Hand-over after the customer visit.

The customer is an integrator of duct-survey kits. They supply winches, ropes and PC software to utility contractors, and lack the instrument itself. They want a rope-pulled gyro mapping probe. Two winches draw it through a buried duct and back while it logs turn rates, acceleration and distance, and the PC works out where the duct lies. They expect to take about 60 a year.

What the site asks for:

- Ducts of 90 to 150 mm bore. The bore can change within one run, and nobody can reach the probe to adjust it.
- Bends down to 10 m radius. The probe must stay on the duct's centreline, or the plotted path is wrong.
- The kit's 4 mm steel ropes, one at each end, pulling up to 1.5 kN at up to 1 m/s. The ropes twist under load, and that twist must not reach the probe. Nothing else may trail behind it.
- Distance in steps of 10 mm or finer, with direction. If a contact with the wall slips on silt, the log must show it.
- Nine hours on one charge.
- IP68. Ducts may be flooded to 20 m of water and carry silt. Neither pressure nor a knock may end a log.
- At most 800 mm long, so that it goes down into the contractors' access pits, and at most 3.5 kg, so that one person can handle it there.

The crew starts it by hand at the pit, needs to see its state, takes the log away on a USB stick and charges it overnight, all without opening it.

The integrator does the servicing. Whatever runs on the duct wall will wear, so it must come off with hand tools while the electronics stay sealed.

---

## What the duct does to the probe

From 150 to 90 mm bore, whatever touches the wall must move 30 mm inward. At the 3.5 kg limit each end carries 17 N. With three wheels at each end and one on top, they must press with 2 × 17 = 34 N in all before the top one lifts. The other cases are 1.5 kN along the rope and 0.2 MPa of water.

I put a sealed tube between two folding three-wheel cages, with a rope swivel at each tip.

| Question | Chosen | Alternative | Why it loses |
|---|---|---|---|
| Changing bore | Folding legs | A fixed carriage for each bore | The bore can change by 60 mm within a run |
| Centring | Three legs tied to one slider | Legs sprung singly | At 1 N/mm a leg, 17 N sags 17/1.5 = 11 mm |
| Springs | Three extension springs between the legs | One compression spring outside the slider | 33 mm stroke plus about 25 solid needs 58 mm between swivel and slider, where the well in the slider's top gives 36; the rope's lever grows from 128 to 150 mm |
| Tube ends | Spigots with radial screws | Threaded ends | Turning a collar home would wind up its leads |
| Distance | Magnets and Hall latches | Slotted disc and light | Silt blocks the light |

## A cage that opens to 153 and shuts to 82

The pivots lie 21 mm off the axis, the links are 53 mm between centres and the wheels are 34 mm across. The circle over the wheels is 2 × (21 + 53 sin a + 17): 153 mm at 46.6° and 82.4 mm at 3.5°. The slider travels 33 mm. A sleeve and buffer on the rod stop the opening. The tyres meet the same buffer when shut, short of dead centre.

Each spring has 5 N of initial tension, gains about 1.15 N/mm and is stretched 4.5 mm when fitted. With a total pull F, the three wheels press with 2F tan a:

- 150 bore: 2 × 41 × 0.98 = 80 N. Without initial tension about 51 N remains, still above 34.
- 90 bore: 2 × 142 × 0.133 = 38 N, which is barely enough.

The springs lose leverage as the legs flatten. A three-lobed rubber cushion on the slider is therefore squeezed by the outer links in bores under about 123. I estimate 220 N in all in a 90 bore, to be tested, since it depends on the rubber's stiffness.

## Carrying 1.5 kN past the moving parts

The tow runs through an 8 mm stainless rod, so the legs and slider carry none of a straight pull. Working at 1.5 kN:

- Rod stud at its 4.7 mm relief: 1500/17.35 = 86 MPa.
- 3 mm cross pin in double shear: 1500/14.1 = 106 MPa.
- 5 mm rope pin over the 9 mm slot: (1500 × 9/8)/12.3 = 137 MPa; its M4 end takes half the pull in shear, 750/8.8 = 85 MPa.
- Three M4 hub screws: 500/8.8 = 57 MPa.
- Four M3 tube screws in shear: 375/5.0 = 75 MPa.

A thrust bearing of 4 kN static rating lets the fork turn, so rope twist stays outside.

Side pull is the limit. At 5° off axis the rope pulls 131 N sideways, 128 mm from the hub: 131 × 128/50.3 = 333 MPa, plus 30 in tension, which is as much as I would ask of cold-drawn 303 bar. The rod's plain shank stands 12 mm deep in the hub, so its thread is spared this bending. In a 10 m bend of 90 bore the rope lies on the inner wall and leads off at about 7.5°: 2° for the probe's half length and √(2 × 46/10,000) = 5.5° to the wall. A 303 rod would limit the tow there to 131/sin 7.5° = 1 kN. In a 150 bore the angle is about 9° and the limit 131/sin 9° = 0.84 kN. The rod is therefore 17-4PH stainless in condition H1025, which yields at 1000 MPa and takes the full 1.5 kN: 235 × 128/50.3 + 30 = 628 MPa, or 235 × 161/50.3 + 30 = 782 once the legs' hub ends slide as well, which adds at least their 33 mm stroke to the lever. Hub, slider and swivel have to be checked for the same side pull.

## Dry inside, serviceable outside

Each collar is a closed bulkhead with two O-rings in the tube, inboard of the tube screws. The tube's mouth is bored to 55.2 mm, so the rings pass the screw holes untouched. Four M4 screws release a cage, and its odometer lead unplugs from a sealed socket in the bulkhead. The lead is coiled round the stop sleeve; the coil follows the fold and pays out when the cage is lifted off.

The key switches lie under one unbroken film. I expect water to press them at about 15 m, so the logger ignores every key once a log starts. Only a USB stick, or a flat battery, ends the log.

## Sensing and supply

The inertial unit sits on the axis near mid-length, pinned to a tray that is dowelled to the panel collar. An acetal ring with an O-ring supports the tray's far end.

One wheel in each cage carries six magnets, read in two channels: π × 34/12 = 8.9 mm a count. The two counting wheels run 120° apart, so a slip shows as a difference. At 1 m/s they turn at 560 rpm, on sealed ball bearings.

Two 21700 cells hold 7.2 × 5 = 36 Wh. At 2.3 W that is 15.7 hours before losses. The 0.7 A charger needs 5/0.7 = 7.1 hours and a taper at the end, so a night still fills them.

## Sixty a year, mostly from bar

| Pieces | Material | Process, and what it asks of the shape |
|---|---|---|
| Tube, collars, spacer ring | Aluminium 6061-T6, tube anodised | Turned; flats and pockets milled, cross holes drilled in jigs |
| Cage plates, tray, odometer boxes | Aluminium 6061-T6 | Milled; related holes in one set-up |
| Hubs, sliders, links | Aluminium 7075-T6 | Turned or milled; inner corners rounded for the cutter, pivots finished in jigs |
| Rods | Stainless 17-4PH, condition H1025 | Turned from bar bought in that condition; cross hole drilled |
| Rod collars, pins, wheel spacers, forks | Stainless 303 | Turned; forks slotted on the mill |
| Glands, thimbles | Phosphor bronze, nickel plated | Turned |
| Sleeves, guide bushes, support ring | Acetal | Turned; slits and window milled |
| Wheel cores and tyres | 6061-T6 and TPU | Core turned, tyre moulded over it; gate and parting line off the tread |
| Springs | Stainless spring steel 301 | Coiled, ends coned down to hooks |
| Buffers; cushions | TPU; NBR | Turned from rod; laser cut from sheet |
| Battery cradle; pad | PETG; foam | Printed floor down; laser cut |
| Panel film; panel spacer | PET; acrylic | Laser cut to one outline |
| Boards | FR4 | Etched and reflowed |

Bought in: inertial unit, battery pack, bearings, pivot bushes, Hall latches, magnets, connectors, seals, spring eyes, shoulder screws and fasteners.

## Building it

1. Fit the panel and socket to the panel collar, load the tray and dowel it on.
2. Slide the tube over, plug in the port collar, drive the eight tube screws and leak-test.
3. Build each cage: plate, hub, rod, sleeve, buffer, slider, springs, legs, then swivel.
4. Hold the cage about 60 mm off, screw the odometer plug home, draw the lead back into its coil and bolt the cage on.
5. Roll each counting wheel over a measured length.

## Check against the hand-over

| Target | Verdict |
|---|---|
| 90 to 150 bore, changing in a run | Span met: 82.4 to 153; the odometer box clears a 90 bore by about 2.5 mm. A sharp step down within a run is missed. In a 150 bore the leading cage's inner links lean forward at 44°, so an edge over about 17 × (1 − sin 44°) = 5 mm high pushes the legs outward and locks them. Their hub ends must slide too, with a stop for each end toward the cage's middle, so that the front ends always draw the legs in. Boxes and link shoulders can also catch on a step, as they do on the duct's mouth. They need ramps toward both ends, to be worked out within those 2.5 mm and tested on a step |
| On the centreline, straight duct | Met from 100 bore up: 63 N or more from the springs alone against 34. In a 90 bore they give only 38, so it rests on the cushion: to be tested |
| 10 m bends | Passes: the 80 mm flange keeps about 3 mm in a 90 bore. Mid-length lies up to 533²/(8 × 10,000) = 3.6 mm inside the curve, off the centreline, so I ask the buyer: will the PC software correct for it? Centring missed under heavy tow: I expect a cage to give from 150 to 350 N in bores of 100 to 150, and from about 0.7 kN in a 90 bore. At 1.5 kN a 150 bore would need 2 × (235 + 17) = 504 N on the wheels instead of 80, so I ask the buyer: can the winches keep the tow under 150 N in bends while it logs? |
| 1.5 kN, 4 mm rope, no twist passed on | Pull met along the axis: 137 MPa at most in bending, in the rope pin, where A2-70 yields at 450, and 106 in shear, in the cross pin, where even annealed 304 yields at about 205/√3 = 118. The rope must be led in over a roller. In 10 m bends the rod holds it, at 235 × 128/50.3 + 30 = 628 of 1000 MPa, but off axis the pull isn't met until hub, slider and swivel are checked for the same side pull. The rope fits under its thimble, with 8 − 6.7/2 = 4.65 mm for 4; what its eye loses in strength round a 6.7 mm waist is a question for the rope's maker. The swivel lets twist go, but for the drag of the bearing and its seal, which has to be measured at 1.5 kN against the wheels' grip |
| Nothing else trailing | Met |
| 1 m/s | Met: 560 rpm, where a sealed 686 bearing takes over 10,000 |
| 10 mm steps, direction, slip shown | Met: 8.9 mm, two wheels |
| Nine hours | Met with an aged pack: a 90% converter and cells down to 80% leave 7.2 × 5 × 0.72/2.3 = 11.3, where two 18650 cells of 3.35 Ah would leave 7.6. Cold is to be tested |
| IP68, 20 m, silt | To be tested |
| Log survives pressure and knocks | Keys are locked out; to be tested |
| 800 mm | 706 as drawn. Sliding hub ends make it at least 706 + 2 × 33 = 772: to be checked once they are drawn |
| 3.5 kg | Met as drawn: adding up the pieces gives about 3.0 kg. That leaves 0.5 kg for the sliding hub ends and ramps, to be added up once they are drawn |
| Start, state, USB, charging unopened | Met for start, state and charging: two keys, three lamps, one sealed port. A USB stick needs an adapter to the port's M8 thread and pins, which isn't in the model yet |
| Running gear off, electronics sealed | Met: four screws and a plug for each cage |
| 60 a year | Met: little tooling beyond jigs and a tyre mould |

Two points remain. The boxes and link shoulders are blunt, so each cage is folded into the duct's mouth by hand, with about 75 N on each wheel for a 90 bore. That can trap fingers, so a funnel at the mouth must fold the cages instead, tapered so that the wheels touch it before the boxes do. Until then safe entry is missed: the taper has to be worked out for each bore, together with the ramps. Survey accuracy isn't calculated; it needs a run in a surveyed pipe.

I have yet to draw the sliding hub ends, ramps, funnel and USB adapter: the model that follows lacks them, and I won't release it until all four are in.

design.py (build123d, millimetres) builds the pieces and their assembly, and ends with product, the parts list, where each made piece names the folder of its shop programs. Its other words: bodies: what moves as one, the first standing still; joins: how the copies of a body hold; joints: a tree, each at 0 in the pose drawn; stops: copies that meet at the end of a range; loops: pins that close a linkage; springs: their two ends; cables: drawn only; order: each copy with the way it comes from, and how far; show: about six seconds of the product at work; stands: false if it is held, hung or bolted down; yearly: how many are made in a year; spec: the ratings, loads, sizes and flows of such a product. Part 1 of 3:

FILE: design.py
"""Rope-pulled gyro duct mapping probe for bores of 90 to 150 mm. It stands upright, its panel toward -y."""

import math

from build123d import *


EDGE = 0.5  # chamfer of outer edges
LEAD_IN = 0.3  # chamfer of seats and pins
PRESS = 0.02  # interference of dowels and pressed pins
PITCH = {2: 0.4, 2.5: 0.45, 3: 0.5, 4: 0.7, 6: 1, 8: 1.25}  # ISO coarse threads
CLEAR = {2: 2.4, 2.5: 2.7, 3: 3.4, 4: 4.5}  # clearance holes

# Tube
TUBE_D, TUBE_L = 60, 300
TUBE_BORE, SEAT_D, SEAT_L = 53, 54, 24  # seal land 54 H8
MOUTH_D, MOUTH_L, MOUTH_CONE = 55.2, 9.5, 2  # wider than the O-rings, which so pass the screw holes untouched
TUBE_SCREW_IN, TUBE_SCREW_DEPTH, TUBE_SCREW_ANGLES = 7, 7, (0, 90, 180, 270)
SINK_D, SINK_BELOW = {2: 4.48, 3: 6.72, 4: 8.96}, 0.2  # ISO 10642 heads

# Collars: z = 0 at the tube's end, +z away from the tube
COLLAR_L, COLLAR_FLAT = 25, 19
FLANGE_D, FLANGE_FLAT, FLANGE_T = 80, 30, 15
PLATE_T, PLATE_RIM, PLATE_R, PLATE_PLAY, PLATE_PROUD = 7, 1.4, 5.5, 0.15, 0.2  # the cage plate lies sunk in the flange
BOLT_R, BOLT_COUNT, BOLT_START = 34, 4, 45
SPIGOT_D, SPIGOT_L, NECK_D, NECK_L = SEAT_D - 0.05, 22, MOUTH_D - 0.1, MOUTH_L - 0.3  # f7, and a neck that fills the tube's mouth
SEAL_GROOVE_D, SEAL_GROOVE_W, SEAL_Z = 50.9, 2.65, (-14, -18.4)  # for O-rings 50 x 2
COLLAR_BORE, BULKHEAD_T = 28, 4
RECESS_D, RECESS_DEPTH = 38, 5.2  # H8
LOCK_PIN_D, LOCK_PIN_R, LOCK_PIN_DEPTH = 4, 25, 5
SOCKET_D, SOCKET_R = 5, 11  # M5 x 0.5 odometer socket, in line with the lead's hole in the hub
SHELF_D, SHELF_L = 51, 14
PORT_D, PORT_PITCH, PORT_FLATS, COUPLING_D = 10, 0.75, 12, 8  # M8 sensor socket with an M10 x 0.75 panel thread; its hexagon stands on the flat
TEST_PLUG_DEPTH = 9
COLLAR_END = COLLAR_L + FLANGE_T
END_L = COLLAR_END + PLATE_PROUD
PLATE_Z = END_L - PLATE_T
RECESS_Z = PLATE_Z - RECESS_DEPTH
BULKHEAD_Z = RECESS_Z - BULKHEAD_T
FLAT_MID = COLLAR_L / 2

# Panel: x across, y along the probe
FILM_W, FILM_H, FILM_T, FILM_R = 38, 19, 0.125, 2
KEY_X, KEY_Y, KEY_D, KEY_H = 11, -1.5, 7, 0.5
LAMP_X, LAMP_Y, LENS_D = (-11, 0, 11), 5.5, 2.8
PANEL_R, PANEL_PLAY, PANEL_BED = 2.2, 0.2, 0.25  # film, spacer and board have one outline, and are bedded in sealant as one
BOARD_T, SWITCH_H = 1.6, 1.5  # the film lies on the switches: a key closes after 0.25 mm, at about 8 N, or under 15 m of water
KEY_WELL_D = 10  # the film keeps a land of 3 all round
PANEL_SPACER_T = SWITCH_H  # 1.2 sheet with 0.15 of adhesive on each face, as one sheet
PANEL_SLOT_W, PANEL_SLOT_H = 14, 8
LAMP_WELL_W, LAMP_WELL_H, RESISTOR_AT = 6.4, 1.8, 3.1  # each lamp has its resistor beside it
PANEL_DEPTH = FILM_T + PANEL_SPACER_T + BOARD_T
PANEL_STEPS = ((FILM_W + 2 * PANEL_PLAY, FILM_H + 2 * PANEL_PLAY, PANEL_R, PANEL_DEPTH + PANEL_BED), (PANEL_SLOT_W, PANEL_SLOT_H, PANEL_R, 7.5))

# Cage: z = 0 at its plate's outer face
HUB_D, HUB_L, RING_L, STAR_T = 58, 19, 10, 10
LUG_W, ARM_W, VALLEY_R, SLIDER_ARM_R = 13, 7.5, 2.2, 27  # the pivot pins pass the arms on their way in
LEG_ANGLES = (-90, 30, 150)
SPRING_ANGLES = tuple(a + 60 for a in LEG_ANGLES)
INDEX_W, INDEX_DEPTH = 1.6, 1
DRAIN_D, DRAIN_DEPTH = 2.5, 4  # from the ring's screw holes
PILOT_D, PILOT_L, PILOT_GROOVE_D, PILOT_GROOVE_W = RECESS_D - 0.05, 5, 35.7, 2  # the hub's spigot, through the plate into the collar, with an O-ring 35 x 1.5
HUB_SCREW_R, HUB_SCREW_DEPTH, HUB_SCREW_SEAT_D, HUB_SCREW_SEAT = 24, 8.3, 8, 4.2  # M4, one under each lug, in DIN 974 counterbores
HUB_BORE, HUB_FLOOR_Z = 32, 6
LEAD_D, PLUG_HOLE_D, GROMMET_SEAT_D, GROMMET_SEAT_L = 2.5, 7, 8, 8  # the lead's moulded plug passes the hub
GROMMET_D = GROMMET_SEAT_D + 1  # its wall is squeezed by 15%
ODOMETER_LEG = 1  # the lower cage is turned over, so the two counting wheels run 120 degrees apart
HANDS = (-1, 1)  # the side of its link on which each odometer lies
CROWN_Z, CROWN_REACH = HUB_L + STAR_T, HUB_D / 2 + 2
PILOT_END, PILOT_SEAL_Z = -PLATE_T - PILOT_L, -PLATE_T - 2.4

# Legs: a link lies along x from its pivot, z is its outer face
# The wheels span 153 open and 82 shut, so they still follow the wall in bores of 150 and 90, where the links stand at 44 and 7.6 degrees
PIVOT_R, LINK_L, KNEE_R = 21, 53, 59.5
SHUT_R = 24.2  # the knees, where the tyres meet the buffer
LINK_T, LINK_W, KNEE_W, KNEE_FROM, SLOT_R = 8, 26, 40, 19, 2.2
LUG_SLOT_W, LUG_SLOT_L, WHEEL_SLOT_W, WHEEL_SLOT_L, FORK_SLOT_W, FORK_SLOT_L = 14.7, 10, 15.7, 19.5, 27.7, 7
PIN_D, PIN_PLAY, PIN_HEAD_D, PIN_HEAD_H = 4, 0.02, 6, 1.2
CLIP_GROOVE_D, CLIP_T, CLIP_PLAY, PIN_TAIL = 3.2, 0.6, 0.15, 1.4  # DIN 6799 size 3.2
BUSH_D, BUSH_L, BUSH_FLANGE_D, BUSH_FLANGE_T = 5.55, 4, 9.5, 0.75  # flanged plain bearing
BUSH_SEAT_D = 5.5  # H7; the bush is oversize
CLIP_Z = -LINK_W - CLIP_PLAY
PIN_L = LINK_W + CLIP_PLAY + CLIP_T + PIN_TAIL
LINK_ANGLE = math.degrees(math.asin((KNEE_R - PIVOT_R) / LINK_L))
PIVOT_Z = HUB_L + STAR_T / 2
KNEE_Z = PIVOT_Z + LINK_L * math.cos(math.radians(LINK_ANGLE))
SLIDER_Z = 2 * KNEE_Z - PIVOT_Z
SHUT_ANGLE = math.degrees(math.asin((SHUT_R - PIVOT_R) / LINK_L))
FOLD = LINK_ANGLE - SHUT_ANGLE
TRAVEL = PIVOT_Z + 2 * LINK_L * math.cos(math.radians(SHUT_ANGLE)) - SLIDER_Z

# Wheels
WHEEL_D, TYRE_W, TYRE_R, CORE_D = 34, 10, 3, 27
KEYING_D, KEYING_W = 25.6, 4  # the groove that keys the tyre
BEARING_BORE, BEARING_D, BEARING_W, INNER_RING_D, RIB_W, RIB_BORE = 6, 13, 5, 8.2, 1, 11.5  # bearing 686
SPACER_D, SPACER_L, SPACER_SPIGOT_L, SPACER_PLAY = 8, 2.25, 4.5, 0.02  # a slip fit in its bearing; its head is the wheel's thrust face on the link
MAGNET_D, MAGNET_H, MAGNET_R, MAGNET_COUNT, VENT_D = 3, 2, 10.5, 6, 2  # north and south by turns; 8.9 mm a count
CORE_W = 2 * BEARING_W + RIB_W
BEARING_SEAT_D = BEARING_D - 0.01  # M6: it takes 6 um of the bearing's 13 to 20 um of play, and 11 at its tightest in a cold duct

# Odometer box, over the edge of its link
BOX_FROM, BOX_TO, BOX_TAIL, BOX_TAIL_DROP, BOX_T = 21.5, 46, 49, 1, 4
BOX_SCREW_X, BOX_SCREW_Y, BOX_SCREW_DEPTH = (26.5, 42.5), 15.5, 5
BOX_INNER, HALL_X, HALL_Y, HALL_L, HALL_W, HALL_T, HALL_R, HALL_DEPTH = 6.5, 35.8, 10, 18, 4.8, 0.8, 1.2, 2.6
HALL_CHIP_AT, HALL_LEAD_AT, HALL_PAD_PITCH = 6.5, -6, (2.8, 2.2)  # on the Hall board
POST_L, POST_W, POST_SLOT_W, POST_HOLE_D = 5, 5.5, 2.8, 8.5  # the lead's jacket is potted in a post that reaches through the link; plug and grommet pass its hole

# Rod, slider and springs
ROD_D, ROD_SOCKET_D, ROD_SOCKET_L = 8, 8.03, 12  # the plain shank stands in the hub and takes the bending
STUD_D, STUD_RELIEF_D, STUD_RELIEF_W = 6, 4.7, 2  # M6, under the foot
SLEEVE_D, SLEEVE_BORE, SLEEVE_HEAD_D, SLEEVE_HEAD_L = 12, 8.3, 14, 3
BUFFER_D, BUFFER_L, BUFFER_BORE = 18, 16, 7.6  # stretched 5% onto the rod; 3.3 clear of the tyres in a 90 bore
ROD_BARE = 27  # from the open slider to the swivel
WELL_D, WELL_DEPTH = 28, 9  # it opens into all six valleys, which drain it; its floor stays 3.8 from the swivel in a 90 bore and 3 when shut
RIB_D, SHOULDER_D, SHOULDER_L, BOSS_D, BOSS_FLATS = 36, 24, 8, 16, 14  # under the slider: a rib to each lug and arm, a shoulder, and a hexagon for the cushion
CUSHION_D, CUSHION_T, CUSHION_FLATS, CUSHION_R = 46, 10, 13.5, 1  # 55 Shore A, stretched onto the hexagon
SCALLOP_R, SCALLOP_AT = 12, 27.5  # room in the cushion for the springs
GUIDE_D, GUIDE_BORE, GUIDE_HEAD_D, GUIDE_HEAD_L, GUIDE_PRESS = 11, 8.1, 28, 4, 0.06  # its head backs the cushion's lobes, which bulge against it with 300 N at most
BARB_D, BARB_SEAT_D, BARB_SEAT_DEPTH = 11.6, 12, 1.6  # the bush snaps through the slider
SLIT_W, SLIT_L = 1, 13  # two crossed slits part its barbed end into four fingers
# Each spring is stretched onto its eyes far enough to centre the probe in a 150 bore, even with no initial tension
SPRING_R, SPRING_D, SPRING_WIRE = 23, 10.5, 1.3
SPRING_COILS, SPRING_FREE, SPRING_TENSION = 29, 50, 5  # close wound, measured over the hooks; its initial tension in N
HOOK_D, HOOK_ARC, HOOK_L, CONE_L = 5.2, 180, 4.6, 2  # the last two coils close in to the hook's diameter
# Springs and cushion press the three wheels with about 80 N in a 150 bore, 110 in 130, 100 in 110, 130 in 100, 220 in 90 and 330 shut; the probe's weight asks 29
EYE_R, EYE_WIRE, EYE_RISE, EYE_SHORT, EYE_LONG = 2.25, 1.6, 4, 6, 21
BOSS_L = SHOULDER_L + CUSHION_T
SLIDER_UNDER = SLIDER_Z - STAR_T / 2
WELL_Z = STAR_T - WELL_DEPTH
BUFFER_Z = SLIDER_UNDER - BOSS_L - GUIDE_HEAD_L - BUFFER_L
SLEEVE_L = BUFFER_Z - CROWN_Z
HOOK_RISE = EYE_RISE + EYE_R - EYE_WIRE / 2 - SPRING_WIRE / 2
SPRING_L = SLIDER_UNDER - CROWN_Z - 2 * HOOK_RISE

# Rope swivel: z = 0 at its base, the rope pin along x
SWIVEL_D, SWIVEL_L, SWIVEL_TURN, PRONG_D = 19, 34, 15, 17
ROPE_SLOT_W, ROPE_SLOT_Z, ROPE_PIN_D, ROPE_PIN_Z, ROPE_PIN_SEAT, ROPE_PIN_SEAT_D = 9, 20, 5, 28, 7.5, 8.5
THIMBLE_D, THIMBLE_WAIST, THIMBLE_L = 7.5, 6.7, 8.6
SET_SCREW_Z, SET_SCREW_ANGLE = 6.7, -135
GLAND_THREAD, GLAND_PITCH, GLAND_THREAD_TO, GLAND_RELIEF_D, GLAND_RELIEF_W = 17, 0.75, 5.3, 16, 1.1  # 1.5 kN shears its thread with 15 MPa
GLAND_RIM_T, GLAND_NOSE_D, GLAND_L, GLAND_BORE = 1, 13, 8, 8.1  # it runs on the full rod
GLAND_SEAL_Z, GLAND_GROOVE_D, GLAND_GROOVE_W = 3.2, 9.6, 1.3  # an O-ring 8 x 1 keeps grease in the cup and silt out
GLAND_KEY_D, GLAND_KEY_R, GLAND_KEY_DEPTH = 1.6, 6.4, 1.5  # for a pin spanner
CUP_D, END_PLAY = 16.2, 0.2
THRUST_D, THRUST_H, THRUST_WASHER_T = 16, 5, 1.3  # thrust bearing F8-16M
TIP_D, ROD_COLLAR_D, ROD_COLLAR_L, COLLAR_PIN_D, COLLAR_PIN_L = 7, 15, 5.6, 3, 14  # 1.5 kN shears the pin with 106 MPa, and the cup keeps it in
ROD_COLLAR_Z = GLAND_L + THRUST_H
CUP_TOP = ROD_COLLAR_Z + ROD_COLLAR_L + END_PLAY
SWIVEL_Z = SLIDER_UNDER + STAR_T + ROD_BARE
ROD_Z = CROWN_Z - ROD_SOCKET_L
STUD_L = ROD_Z - HUB_FLOOR_Z
TIP_Z = SWIVEL_Z + ROD_COLLAR_Z - ROD_Z

# Chassis: x across, y along the probe from its middle, z up from the tray toward the panel
DECK_BELOW, TRAY_W, TRAY_T, TRAY_FROM, TRAY_TO = 10, 40, 6, -117, 127.5
SHELF_Y, SHELF_SCREW_X, SHELF_DOWEL_X, DOWEL_D = 121, 6, 13, 3
IMU_W, IMU_L, IMU_H, IMU_Y, IMU_FOOT_T = 38.6, 44.8, 21.5, 16, 5
IMU_SCREWS, IMU_DOWELS = (31, 37), 34
DOWEL_L, DOWEL_SUNK = 8, 5  # a round dowel places the sensor, and a diamond pin only sets its heading
DIAMOND_D, DIAMOND_LAND, DIAMOND_W, DIAMOND_NECK_L = 2.99, 0.6, 2.2, 0.5  # its head is g6, its shank m6 like the dowel
LOGGER_L, LOGGER_Y, POWER_L, POWER_Y, BOARD_W, BOARD_INSET, BOARD_R, STANDOFF_H = 58, 83, 31, -101, 40, 3.5, 2, 6
TONGUE_W, TONGUE_L = 24, 21  # the power board holds the port collar's plugs out to the tube's mouth, where fingers reach them
WINDOW_W, WINDOW_R, WINDOWS = 24, 5.5, ((LOGGER_Y, 50), (POWER_Y, 16))
PACK_W, PACK_L, PACK_H, PAD_T = 43, 74, 21.6, 2  # two 21700 cells
CRADLE_Y, CRADLE_WALL, CRADLE_PLAY, CRADLE_FLOOR, CRADLE_H, CRADLE_SCREWS = -46, 1.5, 0.3, 4, 15, (16, 52)  # its straps clear the tube's bore by 0.5
TIE_Y, TIE_W, TIE_T = (-15, 15), 4.8, 1.2
SUPPORT_D, SUPPORT_T, SUPPORT_BORE, SUPPORT_SILL, SUPPORT_R, SUPPORT_SCREW_X, SUPPORT_SCREW_DEPTH = 52.7, 6, 44, 8, 3.5, 12, 7
SUPPORT_GROOVE_D, SUPPORT_GROOVE_Z = 50, 2.6  # an O-ring 50 x 2 keeps the tray from rattling in the raw bore
DESICCANT_Y = 46
SHELF_BELOW = DECK_BELOW + TRAY_T
SHELF_HOLE_Z = SHELF_Y - TUBE_L / 2
BOARD_Z = STANDOFF_H + BOARD_T
PACK_Z = CRADLE_FLOOR + 0.7 * PAD_T  # the straps squeeze the pad
# JST GH headers on their boards: x, y, turn
LOGGER_HEADERS = {"trunk": (4.5, -24.5, 0), "sensor": (-11.5, -19, 0), "panel": (5.5, 25.7, 180), "odometer": (-7, 25.7, 180)}
POWER_HEADERS = {"trunk": (4.5, 11.5, 180), "battery": (-8.8, 11.5, 180), "port": (4.9, -33.2, 0), "odometer": (-6.2, -33.2, 0)}
HEADER_H, PLUG_H = 4.1, 7.3

MID = TUBE_L / 2 + END_L + SWIVEL_Z + SWIVEL_L
UP = (Align.CENTER, Align.CENTER, Align.MIN)
DOWN = (Align.CENTER, Align.CENTER, Align.MAX)


def polar(radius, angle):
    return radius * math.cos(math.radians(angle)), radius * math.sin(math.radians(angle))


def grid(width, length, y=0):
    return [(sx * width / 2, y + sy * length / 2) for sx, sy in ((-1, -1), (1, -1), (1, 1), (-1, 1))]


LEAD_ANGLE = LEG_ANGLES[ODOMETER_LEG]
SOCKET = polar(SOCKET_R, LEAD_ANGLE)
HUB_SCREWS = [polar(HUB_SCREW_R, a) for a in LEG_ANGLES]
GLAND_KEYS = [(s * GLAND_KEY_R, 0) for s in (-1, 1)]
BOLTS = [polar(BOLT_R, BOLT_START + 360 * k / BOLT_COUNT) for k in range(BOLT_COUNT)]
MAGNETS = [polar(MAGNET_R, 360 * k / MAGNET_COUNT) for k in range(MAGNET_COUNT)]
LOGGER_HOLES = grid(BOARD_W - 2 * BOARD_INSET, LOGGER_L - 2 * BOARD_INSET)
POWER_HOLES = grid(BOARD_W - 2 * BOARD_INSET, POWER_L - 2 * BOARD_INSET)
STANDOFFS = [(x, y + LOGGER_Y) for x, y in LOGGER_HOLES] + [(x, y + POWER_Y) for x, y in POWER_HOLES]
SENSOR_DOWELS = [(0, IMU_Y + s * IMU_DOWELS / 2) for s in (-1, 1)]
SHELF_DOWELS = [(s * SHELF_DOWEL_X, SHELF_Y) for s in (-1, 1)]
SHELF_SCREWS = [(s * SHELF_SCREW_X, SHELF_Y) for s in (-1, 1)]
SUPPORT_SCREWS = [(s * SUPPORT_SCREW_X, -DECK_BELOW - TRAY_T / 2) for s in (-1, 1)]


def broken(points):
    """A closed outline of (r, z) or (r, z, chamfer) corners, with the chamfers cut."""
    out = []
    for before, (r, z, *cut), after in zip(points[-1:] + points[:-1], points, points[1:] + points[:1]):
        for other in (before, after) if cut else ():
            share = cut[0] / math.dist((r, z), other[:2])
            out.append((r + (other[0] - r) * share, z + (other[1] - z) * share))
        out += [] if cut else [(r, z)]
    return out


def mirrored(half):
    return half + [(r, -z, *cut) for r, z, *cut in half[::-1]]


def half_section(points):
    with BuildSketch(Plane.XZ) as section:
        Polygon(*broken(points), align=None)
    return section.sketch


def band(inside_d, outside_d, z0, z1):
    return half_section([(inside_d / 2, z0), (outside_d / 2, z0), (outside_d / 2, z1), (inside_d / 2, z1)])


def radial(radius, angle, z):
    """A place on a round face, its z pointing outward."""
    return Rot(0, 0, angle) * Pos(radius, 0, z) * Rot(0, 90, 0)


def tap_drill(size):
    return {8: 6.8}.get(size, round(size - PITCH[size], 2))


def tapped_hole(size, depth):
    Hole(size / 2, depth)
    Hole(tap_drill(size) / 2, depth + 3 * PITCH[size])


def seat_hole(diameter, depth):
    CounterSinkHole(diameter / 2, diameter / 2 + LEAD_IN, depth, 90)


def plate_outline(play):
    """The cage plate is round with one flat, like the flange that it lies in."""
    with BuildSketch() as outline:
        Circle(FLANGE_D / 2 - PLATE_RIM - play)
        with Locations((0, PLATE_RIM + play - FLANGE_FLAT)):
            Rectangle(FLANGE_D, FLANGE_D, align=(Align.CENTER, Align.MAX), mode=Mode.SUBTRACT)
        fillet(outline.vertices().group_by(Axis.Y)[0], PLATE_R)
    return outline.sketch


# ---------------------------------------------------------------- housing

TUBE_END = [(TUBE_BORE / 2, TUBE_L / 2 - SEAT_L - 1), (SEAT_D / 2, TUBE_L / 2 - SEAT_L), (SEAT_D / 2, TUBE_L / 2 - MOUTH_L - MOUTH_CONE),
            (MOUTH_D / 2, TUBE_L / 2 - MOUTH_L), (MOUTH_D / 2, TUBE_L / 2, EDGE), (TUBE_D / 2, TUBE_L / 2, LEAD_IN)]


def make_tube():
    with BuildPart() as tube:
        revolve(half_section(mirrored(TUBE_END)), Axis.Z)
        with Locations(*[radial(TUBE_D / 2, a, s * (TUBE_L / 2 - TUBE_SCREW_IN)) for a in TUBE_SCREW_ANGLES for s in (-1, 1)]):
            CounterSinkHole(CLEAR[3] / 2, SINK_D[3] / 2 + SINK_BELOW, 6, 90)
    return tube.part


def collar_section(shelf):
    """Outside from the tube's side to the flange, then the recess; the bulkhead closes the bore."""
    nose = [(COLLAR_BORE / 2, -SPIGOT_L - SHELF_L, EDGE), (SHELF_D / 2, -SPIGOT_L - SHELF_L, EDGE), (SHELF_D / 2, -SPIGOT_L)] if shelf else [(COLLAR_BORE / 2, -SPIGOT_L, EDGE)]
    return [(0, BULKHEAD_Z), (COLLAR_BORE / 2, BULKHEAD_Z), *nose, (SPIGOT_D / 2, -SPIGOT_L, 1), (SPIGOT_D / 2, -NECK_L - 1), (NECK_D / 2, -NECK_L), (NECK_D / 2, 0),
            (TUBE_D / 2, 0, LEAD_IN), (TUBE_D / 2, COLLAR_L), (FLANGE_D / 2, COLLAR_L, EDGE), (FLANGE_D / 2, COLLAR_END, LEAD_IN),
            (RECESS_D / 2 + 0.5, COLLAR_END), (RECESS_D / 2 + 0.5, PLATE_Z), (RECESS_D / 2, PLATE_Z - 1), (RECESS_D / 2, RECESS_Z), (0, RECESS_Z)]


# Both flats seen from the side, (y, z); the flange's two edges are broken along its flat as they are round its rim
FLATS = [(-FLANGE_D / 2, 0), (-COLLAR_FLAT, 0), (-COLLAR_FLAT, COLLAR_L), (-FLANGE_FLAT, COLLAR_L, EDGE), (-FLANGE_FLAT, COLLAR_END, LEAD_IN),
         (-COLLAR_FLAT, COLLAR_END), (-COLLAR_FLAT, COLLAR_END + 1), (-FLANGE_D / 2, COLLAR_END + 1)]


def collar_body(shelf):
    with BuildPart() as collar:
        revolve(half_section(collar_section(shelf)), Axis.Z)
        for z in SEAL_Z:
            revolve(band(SEAL_GROOVE_D, TUBE_D, z - SEAL_GROOVE_W / 2, z + SEAL_GROOVE_W / 2), Axis.Z, mode=Mode.SUBTRACT)
        extrude(Pos(0, 0, PLATE_Z) * plate_outline(0), PLATE_T, mode=Mode.SUBTRACT)
        with BuildSketch(Plane.YZ):
            Polygon(*broken(FLATS), align=None)
        extrude(amount=FLANGE_D / 2, both=True, mode=Mode.SUBTRACT)
        with Locations(*[(*p, PLATE_Z) for p in BOLTS]):
            Hole(CLEAR[4] / 2, PLATE_Z - COLLAR_L)
        with Locations((0, LOCK_PIN_R, PLATE_Z)):
            seat_hole(LOCK_PIN_D + 0.1, LOCK_PIN_DEPTH)
        with Locations((*SOCKET, RECESS_Z)):
            Hole(SOCKET_D / 2, BULKHEAD_T)
        with Locations(*[radial(NECK_D / 2, a, -TUBE_SCREW_IN) for a in TUBE_SCREW_ANGLES]):
            tapped_hole(3, TUBE_SCREW_DEPTH)
    return collar.part


FLAT = Plane((0, -COLLAR_FLAT, FLAT_MID), x_dir=(1, 0, 0), z_dir=(0, -1, 0))


def make_panel_collar():
    with BuildPart() as collar:
        add(collar_body(True))
        with Locations((0, SHELF_BELOW, -SPIGOT_L)):
            Box(TUBE_D, TUBE_D, SHELF_L, align=(Align.CENTER, Align.MAX, Align.MAX), mode=Mode.SUBTRACT)
        for places, diameter in ((SHELF_SCREWS, 3), (SHELF_DOWELS, DOWEL_D - PRESS)):
            with Locations(*[Pos(x, SHELF_BELOW, SHELF_HOLE_Z) * Rot(90, 0, 0) for x, _ in places]):
                Hole(diameter / 2, 12)
        for width, height, radius, depth in PANEL_STEPS:
            with BuildSketch(FLAT):
                RectangleRounded(width, height, radius)
            extrude(amount=-depth, mode=Mode.SUBTRACT)
    return collar.part


def make_port_collar():
    with BuildPart() as collar:
        add(collar_body(False))
        with Locations(FLAT):
            Hole(PORT_D / 2, COLLAR_FLAT / 2)
        with Locations(radial(TUBE_D / 2, 90, FLAT_MID)):  # leak test port
            CounterSinkHole(2, SINK_D[4] / 2 + 2 * SINK_BELOW, TEST_PLUG_DEPTH + 1, 90)
            Hole(tap_drill(4) / 2, TUBE_D / 3)
    return collar.part


def make_panel_film():
    """Unbroken, since it is the panel's seal."""
    with BuildPart() as film:
        with BuildSketch():
            RectangleRounded(FILM_W, FILM_H, FILM_R)
        extrude(amount=FILM_T)
    return film.part


def make_panel_spacer():
    """It bears the film against water pressure, and is clear so that the lamps shine through."""
    with BuildPart() as spacer:
        with BuildSketch():
            RectangleRounded(FILM_W, FILM_H, FILM_R)
            with Locations(*[(s * KEY_X, KEY_Y) for s in (-1, 1)]):
                Circle(KEY_WELL_D / 2, mode=Mode.SUBTRACT)
            with Locations(*[(x + RESISTOR_AT / 2, LAMP_Y) for x in LAMP_X]):
                RectangleRounded(LAMP_WELL_W, LAMP_WELL_H, 0.4, mode=Mode.SUBTRACT)
        extrude(amount=PANEL_SPACER_T)
    return spacer.part


def circuit_board(width, length, holes, tongue=0):
    with BuildPart() as board:
        with BuildSketch() as outline:
            Rectangle(width, length)
            if tongue:
                with Locations((0, -length / 2)):
                    Rectangle(TONGUE_W, 2 * tongue)
            fillet(outline.vertices(), BOARD_R)
            for hole in holes:
                with Locations(hole):
                    Circle(CLEAR[2.5] / 2, mode=Mode.SUBTRACT)
        extrude(amount=BOARD_T)
    return board.part


def make_panel_board():
    return circuit_board(FILM_W, FILM_H, [])


def make_logger_board():
    return circuit_board(BOARD_W, LOGGER_L, LOGGER_HOLES)


def make_power_board():
    return circuit_board(BOARD_W, POWER_L, POWER_HOLES, TONGUE_L)


# ---------------------------------------------------------------- chassis

def make_tray():
    with BuildPart() as tray:
        with BuildSketch():
            with Locations((0, (TRAY_FROM + TRAY_TO) / 2)):
                Rectangle(TRAY_W, TRAY_TO - TRAY_FROM)
            for y, length in WINDOWS:
                with Locations((0, y)):
                    RectangleRounded(WINDOW_W, length, WINDOW_R, mode=Mode.SUBTRACT)
        extrude(amount=-TRAY_T)
        for places, diameter in ((SHELF_SCREWS, CLEAR[3]), (STANDOFFS, 2.5), (grid(*IMU_SCREWS, IMU_Y) + grid(*CRADLE_SCREWS, CRADLE_Y), 3)):
            with Locations(*places):
                Hole(diameter / 2, TRAY_T)
        with Locations(*SENSOR_DOWELS):
            seat_hole(DOWEL_D - PRESS, TRAY_T)
        with Locations(*SHELF_DOWELS):
            seat_hole(DOWEL_D + PRESS, TRAY_T)
        with Locations(*[Pos(x, TRAY_FROM, -TRAY_T / 2) * Rot(90, 0, 0) for x, _ in SUPPORT_SCREWS]):
            tapped_hole(3, SUPPORT_SCREW_DEPTH)
    return tray.part


def support_window():
    with BuildSketch() as window:
        Circle(SUPPORT_BORE / 2)
        with Locations((0, -SUPPORT_SILL)):
            Rectangle(SUPPORT_D, SUPPORT_D, align=(Align.CENTER, Align.MAX), mode=Mode.SUBTRACT)
        fillet(window.vertices().group_by(Axis.Y)[0], SUPPORT_R)
    return window.sketch


def make_support_ring():
    with BuildPart() as ring:
        revolve(half_section([(0, 0), (SUPPORT_D / 2, 0), (SUPPORT_D / 2, SUPPORT_T, 1), (0, SUPPORT_T)]), Axis.Z)
        revolve(band(SUPPORT_GROOVE_D, TUBE_D, SUPPORT_GROOVE_Z - SEAL_GROOVE_W / 2, SUPPORT_GROOVE_Z + SEAL_GROOVE_W / 2), Axis.Z, mode=Mode.SUBTRACT)
        extrude(support_window(), SUPPORT_T, mode=Mode.SUBTRACT)
        with Locations(*SUPPORT_SCREWS):
            Hole(CLEAR[3] / 2, SUPPORT_T)
    return ring.part


def make_cradle():
    inside = (PACK_W + 2 * CRADLE_PLAY, PACK_L + 2 * CRADLE_PLAY)
    with BuildPart() as cradle:
        with BuildSketch():
            RectangleRounded(inside[0] + 2 * CRADLE_WALL, inside[1] + 2 * CRADLE_WALL, 2)
        extrude(amount=CRADLE_H)
        with Locations((0, 0, CRADLE_FLOOR)):
            Box(*inside, CRADLE_H, align=UP, mode=Mode.SUBTRACT)
        with Locations(*[(0, y, 0) for y in TIE_Y]):  # tunnels for the straps
            Box(2 * PACK_W, TIE_W + 1, TIE_T + 0.4, align=UP, mode=Mode.SUBTRACT)
        with Locations(*[(*p, CRADLE_FLOOR) for p in grid(*CRADLE_SCREWS)]):
            CounterSinkHole(CLEAR[3] / 2, SINK_D[3] / 2 + SINK_BELOW, CRADLE_FLOOR, 90)
    return cradle.part


def make_pad():
    with BuildPart() as pad:
        with BuildSketch():
            RectangleRounded(PACK_W - 4, PACK_L - 2, 3)
        extrude(amount=PAD_T)
    return pad.part


# ---------------------------------------------------------------- cage

def make_cage_plate():
    with BuildPart() as plate:
        extrude(plate_outline(PLATE_PLAY), -PLATE_T)
        CounterSinkHole(RECESS_D / 2, RECESS_D / 2 + EDGE, PLATE_T, 90)
        with Locations(*BOLTS):
            Hole(2, PLATE_T)
        with Locations(*[Pos(*p, -PLATE_T) * Rot(180, 0, 0) for p in HUB_SCREWS]):
            CounterBoreHole(CLEAR[4] / 2, HUB_SCREW_SEAT_D / 2, HUB_SCREW_SEAT, PLATE_T)
        with Locations((*HUB_SCREWS[0], -PLATE_T)):  # the seat beside the flat opens through it and leaves no thin wall
            Box(HUB_SCREW_SEAT_D, FLANGE_FLAT - HUB_SCREW_R, HUB_SCREW_SEAT, align=(Align.CENTER, Align.MAX, Align.MIN), mode=Mode.SUBTRACT)
        with Locations(Pos(0, LOCK_PIN_R, -PLATE_T) * Rot(180, 0, 0)):
            seat_hole(LOCK_PIN_D - PRESS, PLATE_T)
    return plate.part


RING = [(RECESS_D / 2, 0, EDGE), (HUB_D / 2, 0, LEAD_IN), (HUB_D / 2, RING_L, LEAD_IN), (RECESS_D / 2, RING_L, EDGE)]


def make_spacer_ring():
    """It makes the short hub up to length."""
    with BuildPart() as ring:
        revolve(half_section(RING), Axis.Z)
        with Locations(*HUB_SCREWS):
            Hole(CLEAR[4] / 2, RING_L)
        with Locations((0, LOCK_PIN_R)):
            Hole(LOCK_PIN_D / 2 + 0.1, RING_L)
        with Locations(*[radial(HUB_D / 2, a, RING_L / 2) for a in LEG_ANGLES]):
            Hole(DRAIN_D / 2, DRAIN_DEPTH)
    return ring.part


def star(lug_r, arm_r):
    """Three lugs for the links, and between them three arms for the springs."""
    with BuildSketch() as outline:
        for angles, width, radius in ((LEG_ANGLES, LUG_W, lug_r), (SPRING_ANGLES, ARM_W, arm_r)):
            with BuildSketch(mode=Mode.PRIVATE) as spoke:
                Rectangle(HUB_D, width, align=(Align.MIN, Align.CENTER))
                Circle(radius, mode=Mode.INTERSECT)
            for angle in angles:
                add(spoke.sketch.rotate(Axis.Z, angle))
        fillet([v for v in outline.vertices() if math.hypot(v.X, v.Y) < HUB_D / 4], VALLEY_R)
    return outline.sketch


def lug_seats(z):
    """Both mouths of each lug's cross hole."""
    return [Rot(0, 0, a) * Pos(PIVOT_R, s * LUG_W / 2, z) * Rot(-90 * s, 0, 0) for a in LEG_ANGLES for s in (-1, 1)]


def hub_section(shoulder):
    return [(STUD_D / 2, HUB_FLOOR_Z), (HUB_BORE / 2, HUB_FLOOR_Z), (HUB_BORE / 2, PILOT_END, EDGE), (PILOT_D / 2, PILOT_END, EDGE), (PILOT_D / 2, shoulder),
            (HUB_D / 2, shoulder, LEAD_IN), (HUB_D / 2, CROWN_Z), (ROD_SOCKET_D / 2, CROWN_Z, LEAD_IN), (ROD_SOCKET_D / 2, ROD_Z), (STUD_D / 2, ROD_Z)]


def hub_underside(shoulder, x, y):
    return Pos(x, y, shoulder) * Rot(180, 0, 0)


def hub_body(shoulder):
    """Its spigot centres it, the lock pin clocks it, and three screws draw it onto the plate."""
    with BuildPart() as hub:
        revolve(half_section(hub_section(shoulder)), Axis.Z)
        revolve(band(PILOT_GROOVE_D, RECESS_D, PILOT_SEAL_Z - PILOT_GROOVE_W / 2, PILOT_SEAL_Z + PILOT_GROOVE_W / 2), Axis.Z, mode=Mode.SUBTRACT)
        with BuildSketch(Plane.XY.offset(HUB_L)):  # the valleys between lugs and arms
            Circle(HUB_D)
            add(star(CROWN_REACH, CROWN_REACH), mode=Mode.SUBTRACT)
        extrude(amount=STAR_T, mode=Mode.SUBTRACT)
        with Locations((*SOCKET, CROWN_Z)):
            Hole(PLUG_HOLE_D / 2, CROWN_Z - HUB_FLOOR_Z)
            seat_hole(GROMMET_SEAT_D, GROMMET_SEAT_L)
        with Locations(*[(*polar(SPRING_R, a), CROWN_Z) for a in SPRING_ANGLES]):
            tapped_hole(3, EYE_SHORT + 1.5)
        with Locations(*lug_seats(PIVOT_Z)):
            seat_hole(BUSH_SEAT_D, LUG_W / 2 + 1)
        with Locations(*[hub_underside(shoulder, *p) for p in HUB_SCREWS]):
            tapped_hole(4, HUB_SCREW_DEPTH)
        with Locations(hub_underside(shoulder, 0, LOCK_PIN_R)):
            seat_hole(LOCK_PIN_D + 0.1, LOCK_PIN_DEPTH)
    return hub.part


def make_hub():
    return hub_body(0)


def make_short_hub():
    """Its index groove marks the lug that faces the flat."""
    with BuildPart() as hub:
        add(hub_body(RING_L))
        with Locations((0, -HUB_D / 2 + INDEX_DEPTH, RING_L)):
            Box(INDEX_W, 2 * INDEX_DEPTH, CROWN_Z, align=(Align.CENTER, Align.MAX, Align.MIN), mode=Mode.SUBTRACT)
    return hub.part


SLIDER_BORE = [(WELL_D / 2, STAR_T, LEAD_IN), (WELL_D / 2, WELL_Z), (BARB_SEAT_D / 2, WELL_Z), (BARB_SEAT_D / 2, WELL_Z - BARB_SEAT_DEPTH), (GUIDE_D / 2, WELL_Z - BARB_SEAT_DEPTH), (GUIDE_D / 2, -BOSS_L, EDGE)]
SLIDER = [(HUB_D / 2, STAR_T), *SLIDER_BORE, (BOSS_D / 2, -BOSS_L, LEAD_IN), (BOSS_D / 2, -SHOULDER_L),
          (SHOULDER_D / 2, -SHOULDER_L, LEAD_IN), (SHOULDER_D / 2, (SHOULDER_D - RIB_D) / 2), (RIB_D / 2, 0), (HUB_D / 2, 0)]


def boss_hexagon(flats):
    """A flat faces each leg and each spring."""
    with BuildSketch() as outline:
        RegularPolygon(flats / 2, 6, major_radius=False)
    return outline.sketch


def make_slider():
    with BuildPart() as slider:
        revolve(half_section(SLIDER), Axis.Z)
        extrude(star(CROWN_REACH, SLIDER_ARM_R), STAR_T + BOSS_L, both=True, mode=Mode.INTERSECT)
        with BuildSketch(Plane.XY.offset(-BOSS_L)):
            Circle(SHOULDER_D / 2)
            add(boss_hexagon(BOSS_FLATS), mode=Mode.SUBTRACT)
        extrude(amount=CUSHION_T, mode=Mode.SUBTRACT)
        with Locations(*[polar(SPRING_R, a) for a in SPRING_ANGLES]):
            Hole(1.5, STAR_T)
        with Locations(*lug_seats(STAR_T / 2)):
            seat_hole(BUSH_SEAT_D, LUG_W / 2 + 1)
    return slider.part


def make_cushion():
    """In bores under 123 the outer links squeeze its three lobes, so the cage stiffens as it folds, where the springs lose their leverage.

    The lobes' ends are arcs about the rod, so the links don't try to turn it.
    """
    with BuildPart() as cushion:
        with BuildSketch() as outline:
            Circle(CUSHION_D / 2)
            with Locations(*[polar(SCALLOP_AT, a) for a in SPRING_ANGLES]):
                Circle(SCALLOP_R, mode=Mode.SUBTRACT)
            add(boss_hexagon(CUSHION_FLATS), mode=Mode.SUBTRACT)
            fillet(outline.vertices(), CUSHION_R)
        extrude(amount=CUSHION_T)
    return cushion.part


GUIDE_SEAT_D, GUIDE_TOP, BARB_Z = GUIDE_D + GUIDE_PRESS, BOSS_L + WELL_Z - 0.2, BOSS_L + WELL_Z - BARB_SEAT_DEPTH + 0.1
GUIDE = [(GUIDE_BORE / 2, -GUIDE_HEAD_L, LEAD_IN), (GUIDE_HEAD_D / 2, -GUIDE_HEAD_L, EDGE), (GUIDE_HEAD_D / 2, 0), (GUIDE_SEAT_D / 2, 0), (GUIDE_SEAT_D / 2, BARB_Z),
         (BARB_D / 2, BARB_Z), (BARB_D / 2, BARB_Z + 0.3), (GUIDE_D / 2 - 0.1, GUIDE_TOP), (GUIDE_BORE / 2, GUIDE_TOP, LEAD_IN)]
SLEEVE = [(SLEEVE_BORE / 2, 0, LEAD_IN), (SLEEVE_D / 2, 0, LEAD_IN), (SLEEVE_D / 2, SLEEVE_L - SLEEVE_HEAD_L), (SLEEVE_HEAD_D / 2, SLEEVE_L - SLEEVE_HEAD_L),
          (SLEEVE_HEAD_D / 2, SLEEVE_L, LEAD_IN), (SLEEVE_BORE / 2, SLEEVE_L, LEAD_IN)]
BUFFER = [(BUFFER_BORE / 2, 0, EDGE), (BUFFER_D / 2, 0), (BUFFER_D / 2, BUFFER_L, EDGE), (BUFFER_BORE / 2, BUFFER_L, EDGE)]
ROD = [(0, -STUD_L), (STUD_D / 2, -STUD_L, 0.6), (STUD_D / 2, 0), (ROD_D / 2, 0, LEAD_IN), (ROD_D / 2, TIP_Z - 0.9), (TIP_D / 2 - 0.015, TIP_Z),
       (TIP_D / 2 - 0.015, TIP_Z + ROD_COLLAR_L, LEAD_IN), (0, TIP_Z + ROD_COLLAR_L)]
PIN = [(0, -PIN_L), ((PIN_D - PIN_PLAY) / 2, -PIN_L, LEAD_IN), ((PIN_D - PIN_PLAY) / 2, 0), (PIN_HEAD_D / 2, 0), (PIN_HEAD_D / 2, PIN_HEAD_H, LEAD_IN), (0, PIN_HEAD_H)]
SPACER_BORE, SPACER_SPIGOT_D = PIN_D + 0.03, BEARING_BORE - SPACER_PLAY
SPACER = [(SPACER_BORE / 2, -SPACER_SPIGOT_L, 0.2), (SPACER_SPIGOT_D / 2, -SPACER_SPIGOT_L, LEAD_IN), (SPACER_SPIGOT_D / 2, 0), (SPACER_D / 2, 0), (SPACER_D / 2, SPACER_L, LEAD_IN), (SPACER_BORE / 2, SPACER_L, LEAD_IN)]


def revolved(points):
    with BuildPart() as piece:
        revolve(half_section(points), Axis.Z)
    return piece.part


def make_guide_bush():
    """Its fingers spring in to pass the slider's bore, and the rod then holds their barbs out."""
    with BuildPart() as bush:
        revolve(half_section(GUIDE), Axis.Z)
        with BuildSketch(Plane.XY.offset(GUIDE_TOP)):
            Rectangle(GUIDE_HEAD_D, SLIT_W)
            Rectangle(SLIT_W, GUIDE_HEAD_D)
        extrude(amount=-SLIT_L, mode=Mode.SUBTRACT)
    return bush.part


def make_stop_sleeve():
    return revolved(SLEEVE)


def make_buffer():
    """It catches the slider when the cage springs open, and the tyres when it is shut, short of dead centre."""
    return revolved(BUFFER)


def make_rod():
    """A bar through the pin's hole tightens it in the hub. Its tip is thinner than the gland's O-ring, which so passes that hole untouched."""
    with BuildPart() as rod:
        revolve(half_section(ROD), Axis.Z)
        revolve(band(STUD_RELIEF_D, ROD_D, -STUD_RELIEF_W, 0), Axis.Z, mode=Mode.SUBTRACT)
        with Locations(radial(0, 0, TIP_Z + ROD_COLLAR_L / 2)):
            Hole((COLLAR_PIN_D - PRESS) / 2, ROD_D)
    return rod.part


def make_pivot_pin():
    with BuildPart() as pin:
        revolve(half_section(PIN), Axis.Z)
        revolve(band(CLIP_GROOVE_D, PIN_D, CLIP_Z - CLIP_T - 0.05, CLIP_Z), Axis.Z, mode=Mode.SUBTRACT)
    return pin.part


def make_spacer():
    return revolved(SPACER)


def link_plan(knee_w):
    """A link seen on its face: forked at the pivot for the lug, and at the knee for the wheel."""
    tip, wide = LINK_T / 2, knee_w > LINK_W
    side = [(LUG_SLOT_L, LUG_SLOT_W / 2, SLOT_R), (-tip, LUG_SLOT_W / 2, EDGE), (-tip, LINK_W / 2)]
    side += [(KNEE_FROM, LINK_W / 2, SLOT_R), (KNEE_FROM, knee_w / 2, 1)] if wide else []
    side += [(LINK_L + tip, knee_w / 2)]
    side += [(LINK_L + tip, FORK_SLOT_W / 2, EDGE), (LINK_L - FORK_SLOT_L, FORK_SLOT_W / 2, SLOT_R), (LINK_L - FORK_SLOT_L, WHEEL_SLOT_W / 2)] if wide else [(LINK_L + tip, WHEEL_SLOT_W / 2, EDGE)]
    side += [(LINK_L - WHEEL_SLOT_L, WHEEL_SLOT_W / 2, SLOT_R)]
    corners = [(x, -y, *r) for x, y, *r in side] + side[::-1]
    with BuildSketch() as plan:
        Polygon(*[c[:2] for c in corners], align=None)
        for x, y, *radius in corners:
            if radius:
                fillet(plan.vertices().sort_by_distance((x, y, 0))[0], radius[0])
    return plan.sketch


def link_sides(x, width, z=0):
    return [Pos(x, s * width / 2, z) * Rot(-90 * s, 0, 0) for s in (-1, 1)]


def link_body(knee_w, knee_hole):
    with BuildPart() as link:
        with BuildSketch(Plane.XZ):
            with Locations((LINK_L / 2, 0)):
                SlotCenterToCenter(LINK_L, LINK_T)
        extrude(amount=knee_w, both=True)
        extrude(link_plan(knee_w), LINK_T, both=True, mode=Mode.INTERSECT)
        with Locations(*link_sides(0, LINK_W)):
            seat_hole(PIN_D, LINK_W / 2)
        with Locations(*link_sides(LINK_L, knee_w)):
            seat_hole(knee_hole, knee_w / 2)
    return link.part


def make_outer_link():
    return link_body(LINK_W, BUSH_SEAT_D)


BOX_HOLES = [(x, s * BOX_SCREW_Y) for s in (1, -1) for x in BOX_SCREW_X]
POST = (BOX_FROM + POST_L / 2, BOX_INNER + POST_W / 2)


def make_inner_link():
    with BuildPart() as link:
        add(link_body(KNEE_W, PIN_D))
        with Locations(*[(*p, LINK_T / 2) for p in BOX_HOLES]):
            tapped_hole(2, BOX_SCREW_DEPTH)
    return link.part


def make_odometer_link(hand=1):
    with BuildPart() as link:
        add(make_inner_link())
        with Locations((POST[0], hand * POST[1])):
            Hole(POST_HOLE_D / 2, LINK_T)
    return link.part


def box_plan():
    side = KNEE_W / 2
    with BuildSketch() as plan:
        Polygon((BOX_FROM, BOX_INNER), (BOX_TO, BOX_INNER), (BOX_TO, side), (BOX_TAIL, side), (BOX_TAIL, side + BOX_T), (BOX_FROM, side + BOX_T), align=None)
        fillet(plan.vertices().sort_by_distance((BOX_TO, side, 0))[0], SLOT_R)
    return plan.sketch


def hall_pocket():
    with BuildSketch() as pocket:
        with Locations((HALL_X, HALL_Y)):
            RectangleRounded(HALL_L + 2 * PANEL_PLAY, HALL_W + 2 * PANEL_PLAY, HALL_R + PANEL_PLAY)
    return pocket.sketch


def make_odometer_box(hand=1):
    """z = 0 lies on the link's outer face, and a skirt laps its side. Board and lead are laid into pocket and post, and potted on the bench as one."""
    with BuildPart() as box:
        extrude(Pos(0, 0, -LINK_T) * box_plan(), LINK_T + BOX_T)
        with Locations((0, KNEE_W / 2, 0)):
            Box(LINK_L, KNEE_W, LINK_T, align=(Align.MIN, Align.MAX, Align.MAX), mode=Mode.SUBTRACT)
        with Locations((BOX_TO, 0, -BOX_TAIL_DROP)):
            Box(LINK_L, KNEE_W, LINK_T, align=Align.MIN, mode=Mode.SUBTRACT)
        with Locations(POST):
            Box(POST_L, POST_W, LINK_T, align=DOWN)
        extrude(hall_pocket(), HALL_DEPTH, mode=Mode.SUBTRACT)
        with BuildSketch(Plane.XY.offset(HALL_DEPTH)):
            SlotCenterPoint((POST[0] + POST_L / 2, POST[1]), POST, POST_SLOT_W)
        extrude(amount=-HALL_DEPTH - LINK_T, mode=Mode.SUBTRACT)
        with Locations(*[(x, BOX_SCREW_Y, BOX_T) for x in BOX_SCREW_X]):
            CounterSinkHole(CLEAR[2] / 2, SINK_D[2] / 2, BOX_T, 90)
        if hand < 0:
            mirror(about=Plane.XZ, mode=Mode.REPLACE)
    return box.part


def make_hall_board():
    with BuildPart() as board:
        with BuildSketch():
            RectangleRounded(HALL_L, HALL_W, HALL_R)
        extrude(amount=HALL_T)
    return board.part

CORE_HALF = [(RIB_BORE / 2, RIB_W / 2), (BEARING_SEAT_D / 2, RIB_W / 2), (BEARING_SEAT_D / 2, CORE_W / 2, LEAD_IN), (CORE_D / 2, CORE_W / 2, 0.2)]


def make_wheel_core():
    with BuildPart() as core:
        revolve(half_section(mirrored(CORE_HALF)), Axis.Z)
        revolve(band(KEYING_D, CORE_D + 1, -KEYING_W / 2, KEYING_W / 2), Axis.Z, mode=Mode.SUBTRACT)
        with Locations(*[(*p, CORE_W / 2) for p in MAGNETS]):
            CounterBoreHole(VENT_D / 2, MAGNET_D / 2 + 0.05, MAGNET_H, CORE_W)
    return core.part


def make_tyre(shrink=0):
    """The logger holds each counting wheel's travel a turn, found by rolling it over a measured length."""
    with BuildPart() as tyre:
        revolve(band(CORE_D, WHEEL_D + 2 * shrink, -TYRE_W / 2, TYRE_W / 2), Axis.Z)
        fillet(tyre.edges().filter_by(GeomType.CIRCLE).group_by(SortBy.RADIUS)[-1], TYRE_R)
        revolve(band(KEYING_D, CORE_D, -KEYING_W / 2, KEYING_W / 2), Axis.Z)
    return tyre.part


def spring_hook():
    """z = 0 where it bears on its eye. Its shank rises straight from the smallest coil, and its mouth is wider than the eye's wire."""
    wire, root = SPRING_WIRE / 2 - 0.02, Plane((HOOK_D / 2, 0, HOOK_D / 2))
    with BuildPart() as hook:
        with BuildSketch(root):
            Circle(wire)
        revolve(axis=Axis((0, 0, HOOK_D / 2), (0, 1, 0)), revolution_arc=HOOK_ARC)
        with BuildSketch(root):
            Circle(wire)
        extrude(amount=HOOK_L - HOOK_D / 2)
    return hook.part


def make_spring():
    end = [((HOOK_D + SPRING_WIRE) / 2, HOOK_L), (SPRING_D / 2, HOOK_L + CONE_L)]
    outside = end + [(r, SPRING_L - z) for r, z in end[::-1]]
    with BuildPart() as spring:
        revolve(half_section(outside + [(r - SPRING_WIRE, z) for r, z in outside[::-1]]), Axis.Z)
        with Locations(Pos(), Pos(0, 0, SPRING_L) * Rot(180, 0, 0)):
            add(spring_hook())
    return spring.part


# ---------------------------------------------------------------- rope swivel

FORK = [(0, CUP_TOP), (CUP_D / 2, CUP_TOP), (CUP_D / 2, GLAND_THREAD_TO), (GLAND_THREAD / 2, GLAND_THREAD_TO), (GLAND_THREAD / 2, GLAND_RIM_T),
        (SWIVEL_D / 2, GLAND_RIM_T), (SWIVEL_D / 2, ROPE_SLOT_Z), (PRONG_D / 2, ROPE_SLOT_Z + 1), (PRONG_D / 2, SWIVEL_L, 1), (0, SWIVEL_L)]
GLAND = [(GLAND_BORE / 2, 0, LEAD_IN), (SWIVEL_D / 2, 0, LEAD_IN), (SWIVEL_D / 2, GLAND_RIM_T), (GLAND_THREAD / 2, GLAND_RIM_T), (GLAND_THREAD / 2, GLAND_THREAD_TO, EDGE),
         (GLAND_NOSE_D / 2, GLAND_THREAD_TO), (GLAND_NOSE_D / 2, GLAND_L), (GLAND_BORE / 2, GLAND_L, LEAD_IN)]
ROD_COLLAR = [(TIP_D / 2, 0, LEAD_IN), (ROD_COLLAR_D / 2, 0, LEAD_IN), (ROD_COLLAR_D / 2, ROD_COLLAR_L, LEAD_IN), (TIP_D / 2, ROD_COLLAR_L, LEAD_IN)]
THIMBLE_BORE, THIMBLE_RIM = ROPE_PIN_D + 0.1, 1


def make_swivel_fork():
    with BuildPart() as fork:
        revolve(half_section(FORK), Axis.Z)
        with Locations((0, 0, ROPE_SLOT_Z)):
            Box(ROPE_SLOT_W, SWIVEL_D, SWIVEL_L, align=UP, mode=Mode.SUBTRACT)
        with Locations(radial(SWIVEL_D / 2, 0, ROPE_PIN_Z)):
            CounterBoreHole(ROPE_PIN_D / 2, ROPE_PIN_SEAT_D / 2, SWIVEL_D / 2 - ROPE_PIN_SEAT, SWIVEL_D / 2)
            Hole(2, SWIVEL_D + 1)
        with Locations(radial(SWIVEL_D / 2, SET_SCREW_ANGLE, SET_SCREW_Z)):
            Hole(1.25, 4)
    return fork.part


def make_gland():
    with BuildPart() as gland:
        revolve(half_section(GLAND), Axis.Z)
        revolve(band(GLAND_RELIEF_D, SWIVEL_D, GLAND_RIM_T, GLAND_RIM_T + GLAND_RELIEF_W), Axis.Z, mode=Mode.SUBTRACT)
        revolve(band(ROD_D, GLAND_GROOVE_D, GLAND_SEAL_Z - GLAND_GROOVE_W / 2, GLAND_SEAL_Z + GLAND_GROOVE_W / 2), Axis.Z, mode=Mode.SUBTRACT)
        with Locations(*GLAND_KEYS):
            Hole(GLAND_KEY_D / 2, GLAND_KEY_DEPTH)
    return gland.part


def make_rod_collar():
    """Pinned to the rod, it carries the tow; nothing in it can unscrew."""
    with BuildPart() as collar:
        revolve(half_section(ROD_COLLAR), Axis.Z)
        with Locations(radial(0, 0, ROD_COLLAR_L / 2)):
            Hole((COLLAR_PIN_D + PRESS) / 2, ROD_COLLAR_D)
    return collar.part


def make_thimble():
    end, rim = THIMBLE_L / 2, THIMBLE_D / 2
    with BuildPart() as thimble:
        with BuildSketch(Plane.XZ):
            with BuildLine():
                Polyline((rim, end - THIMBLE_RIM), (rim, end), (THIMBLE_BORE / 2, end), (THIMBLE_BORE / 2, -end), (rim, -end), (rim, THIMBLE_RIM - end))
                ThreePointArc((rim, THIMBLE_RIM - end), (THIMBLE_WAIST / 2, 0), (rim, end - THIMBLE_RIM))
            make_face()
        revolve(axis=Axis.Z)
    return thimble.part


# ---------------------------------------------------------------- bought parts

def hex_socket(top, flats, depth):
    with Locations((0, 0, top)):
        add(Solid.extrude(Face(Wire.make_polygon([polar(flats / math.sqrt(3), 60 * k) for k in range(6)])), (0, 0, -depth)), mode=Mode.SUBTRACT)


def hexagon(flats, z0, z1):
    with Locations((0, 0, z0)):
        add(Solid.extrude(Face(Wire.make_polygon([polar(flats / math.sqrt(3), 60 * k) for k in range(6)])), (0, 0, z1 - z0)))


def make_cap_screw(size, length):
    head, key = {2.5: (4.5, 2), 3: (5.5, 2.5), 4: (7, 3)}[size]
    with BuildPart() as screw:
        revolve(half_section([(0, -length), (size / 2, -length, 0.12 * size), (size / 2, 0), (head / 2, 0), (head / 2, size, 0.1 * size), (0, size)]), Axis.Z)
        hex_socket(size, key, 0.55 * size)
    return screw.part


def make_sunk_screw(size, length):
    with BuildPart() as screw:
        revolve(half_section([(0, -length), (size / 2, -length, 0.1 * size), (size / 2, (size - SINK_D[size]) / 2), (SINK_D[size] / 2, 0), (0, 0)]), Axis.Z)
        hex_socket(0, {2: 1.3, 3: 2, 4: 2.5}[size], 0.44 * size)
    return screw.part


def make_set_screw():
    with BuildPart() as screw:
        revolve(half_section([(0, -3), (1.25, -3, 0.3), (1.25, 0), (0, 0)]), Axis.Z)
        hex_socket(0, 1.3, 1.2)
    return screw.part


def make_shoulder_screw(shoulder_d, shoulder_l, size, thread_l, head_d, head_h):
    with BuildPart() as screw:
        revolve(half_section([(0, -shoulder_l - thread_l), (size / 2, -shoulder_l - thread_l, LEAD_IN), (size / 2, -shoulder_l), (shoulder_d / 2 - 0.015, -shoulder_l, 0.1),
                              (shoulder_d / 2 - 0.015, 0), (head_d / 2, 0), (head_d / 2, head_h, LEAD_IN), (0, head_h)]), Axis.Z)
        hex_socket(head_h, size - 1, 0.6 * head_h)
    return screw.part


def make_nut(size, flats, height, insert=0):
    with BuildPart() as nut:
        hexagon(flats, 0, height)
        corner = 0.58 * flats
        revolve(half_section([(0, 0), (flats / 2, 0), (corner, 0.06 * flats), (corner, height - 0.06 * flats), (flats / 2, height), (0, height)]), Axis.Z, mode=Mode.INTERSECT)
        if insert:
            revolve(half_section([(0, height), (0.47 * flats, height), (0.47 * flats, height + insert, 0.4), (0, height + insert)]), Axis.Z)
        Hole(size / 2, height + insert)
    return nut.part


def make_dowel(diameter, length):
    return revolved([(0, 0), (diameter / 2, 0, diameter / 10), (diameter / 2, length, diameter / 10), (0, length)])


def make_diamond_pin():
    """Its head bears on two lands along x and is relieved along y, toward the round dowel, so the distance of the two holes may be 0.07 off."""
    land, neck_z = (math.sqrt(DIAMOND_D**2 - DIAMOND_LAND**2) / 2, DIAMOND_LAND / 2), DOWEL_SUNK - DIAMOND_NECK_L
    with BuildPart() as pin:
        revolve(half_section([(0, 0), (DOWEL_D / 2, 0, LEAD_IN), (DOWEL_D / 2, neck_z), (DIAMOND_W / 2, neck_z), (DIAMOND_W / 2, DOWEL_SUNK),
                              (DIAMOND_D / 2, DOWEL_SUNK), (DIAMOND_D / 2, DOWEL_L, EDGE), (0, DOWEL_L)]), Axis.Z)
        with BuildSketch(Plane.XY.offset(DOWEL_SUNK)):
            Polygon((0, DIAMOND_W / 2), land, (land[0], DOWEL_D), (-land[0], DOWEL_D), (-land[0], land[1]), align=None)
            mirror(about=Plane.XZ)
        extrude(amount=DOWEL_L - DOWEL_SUNK, mode=Mode.SUBTRACT)
    return pin.part


def make_o_ring(bore, cord):
    with BuildPart() as ring:
        Torus((bore + cord) / 2, cord / 2)
    return ring.part
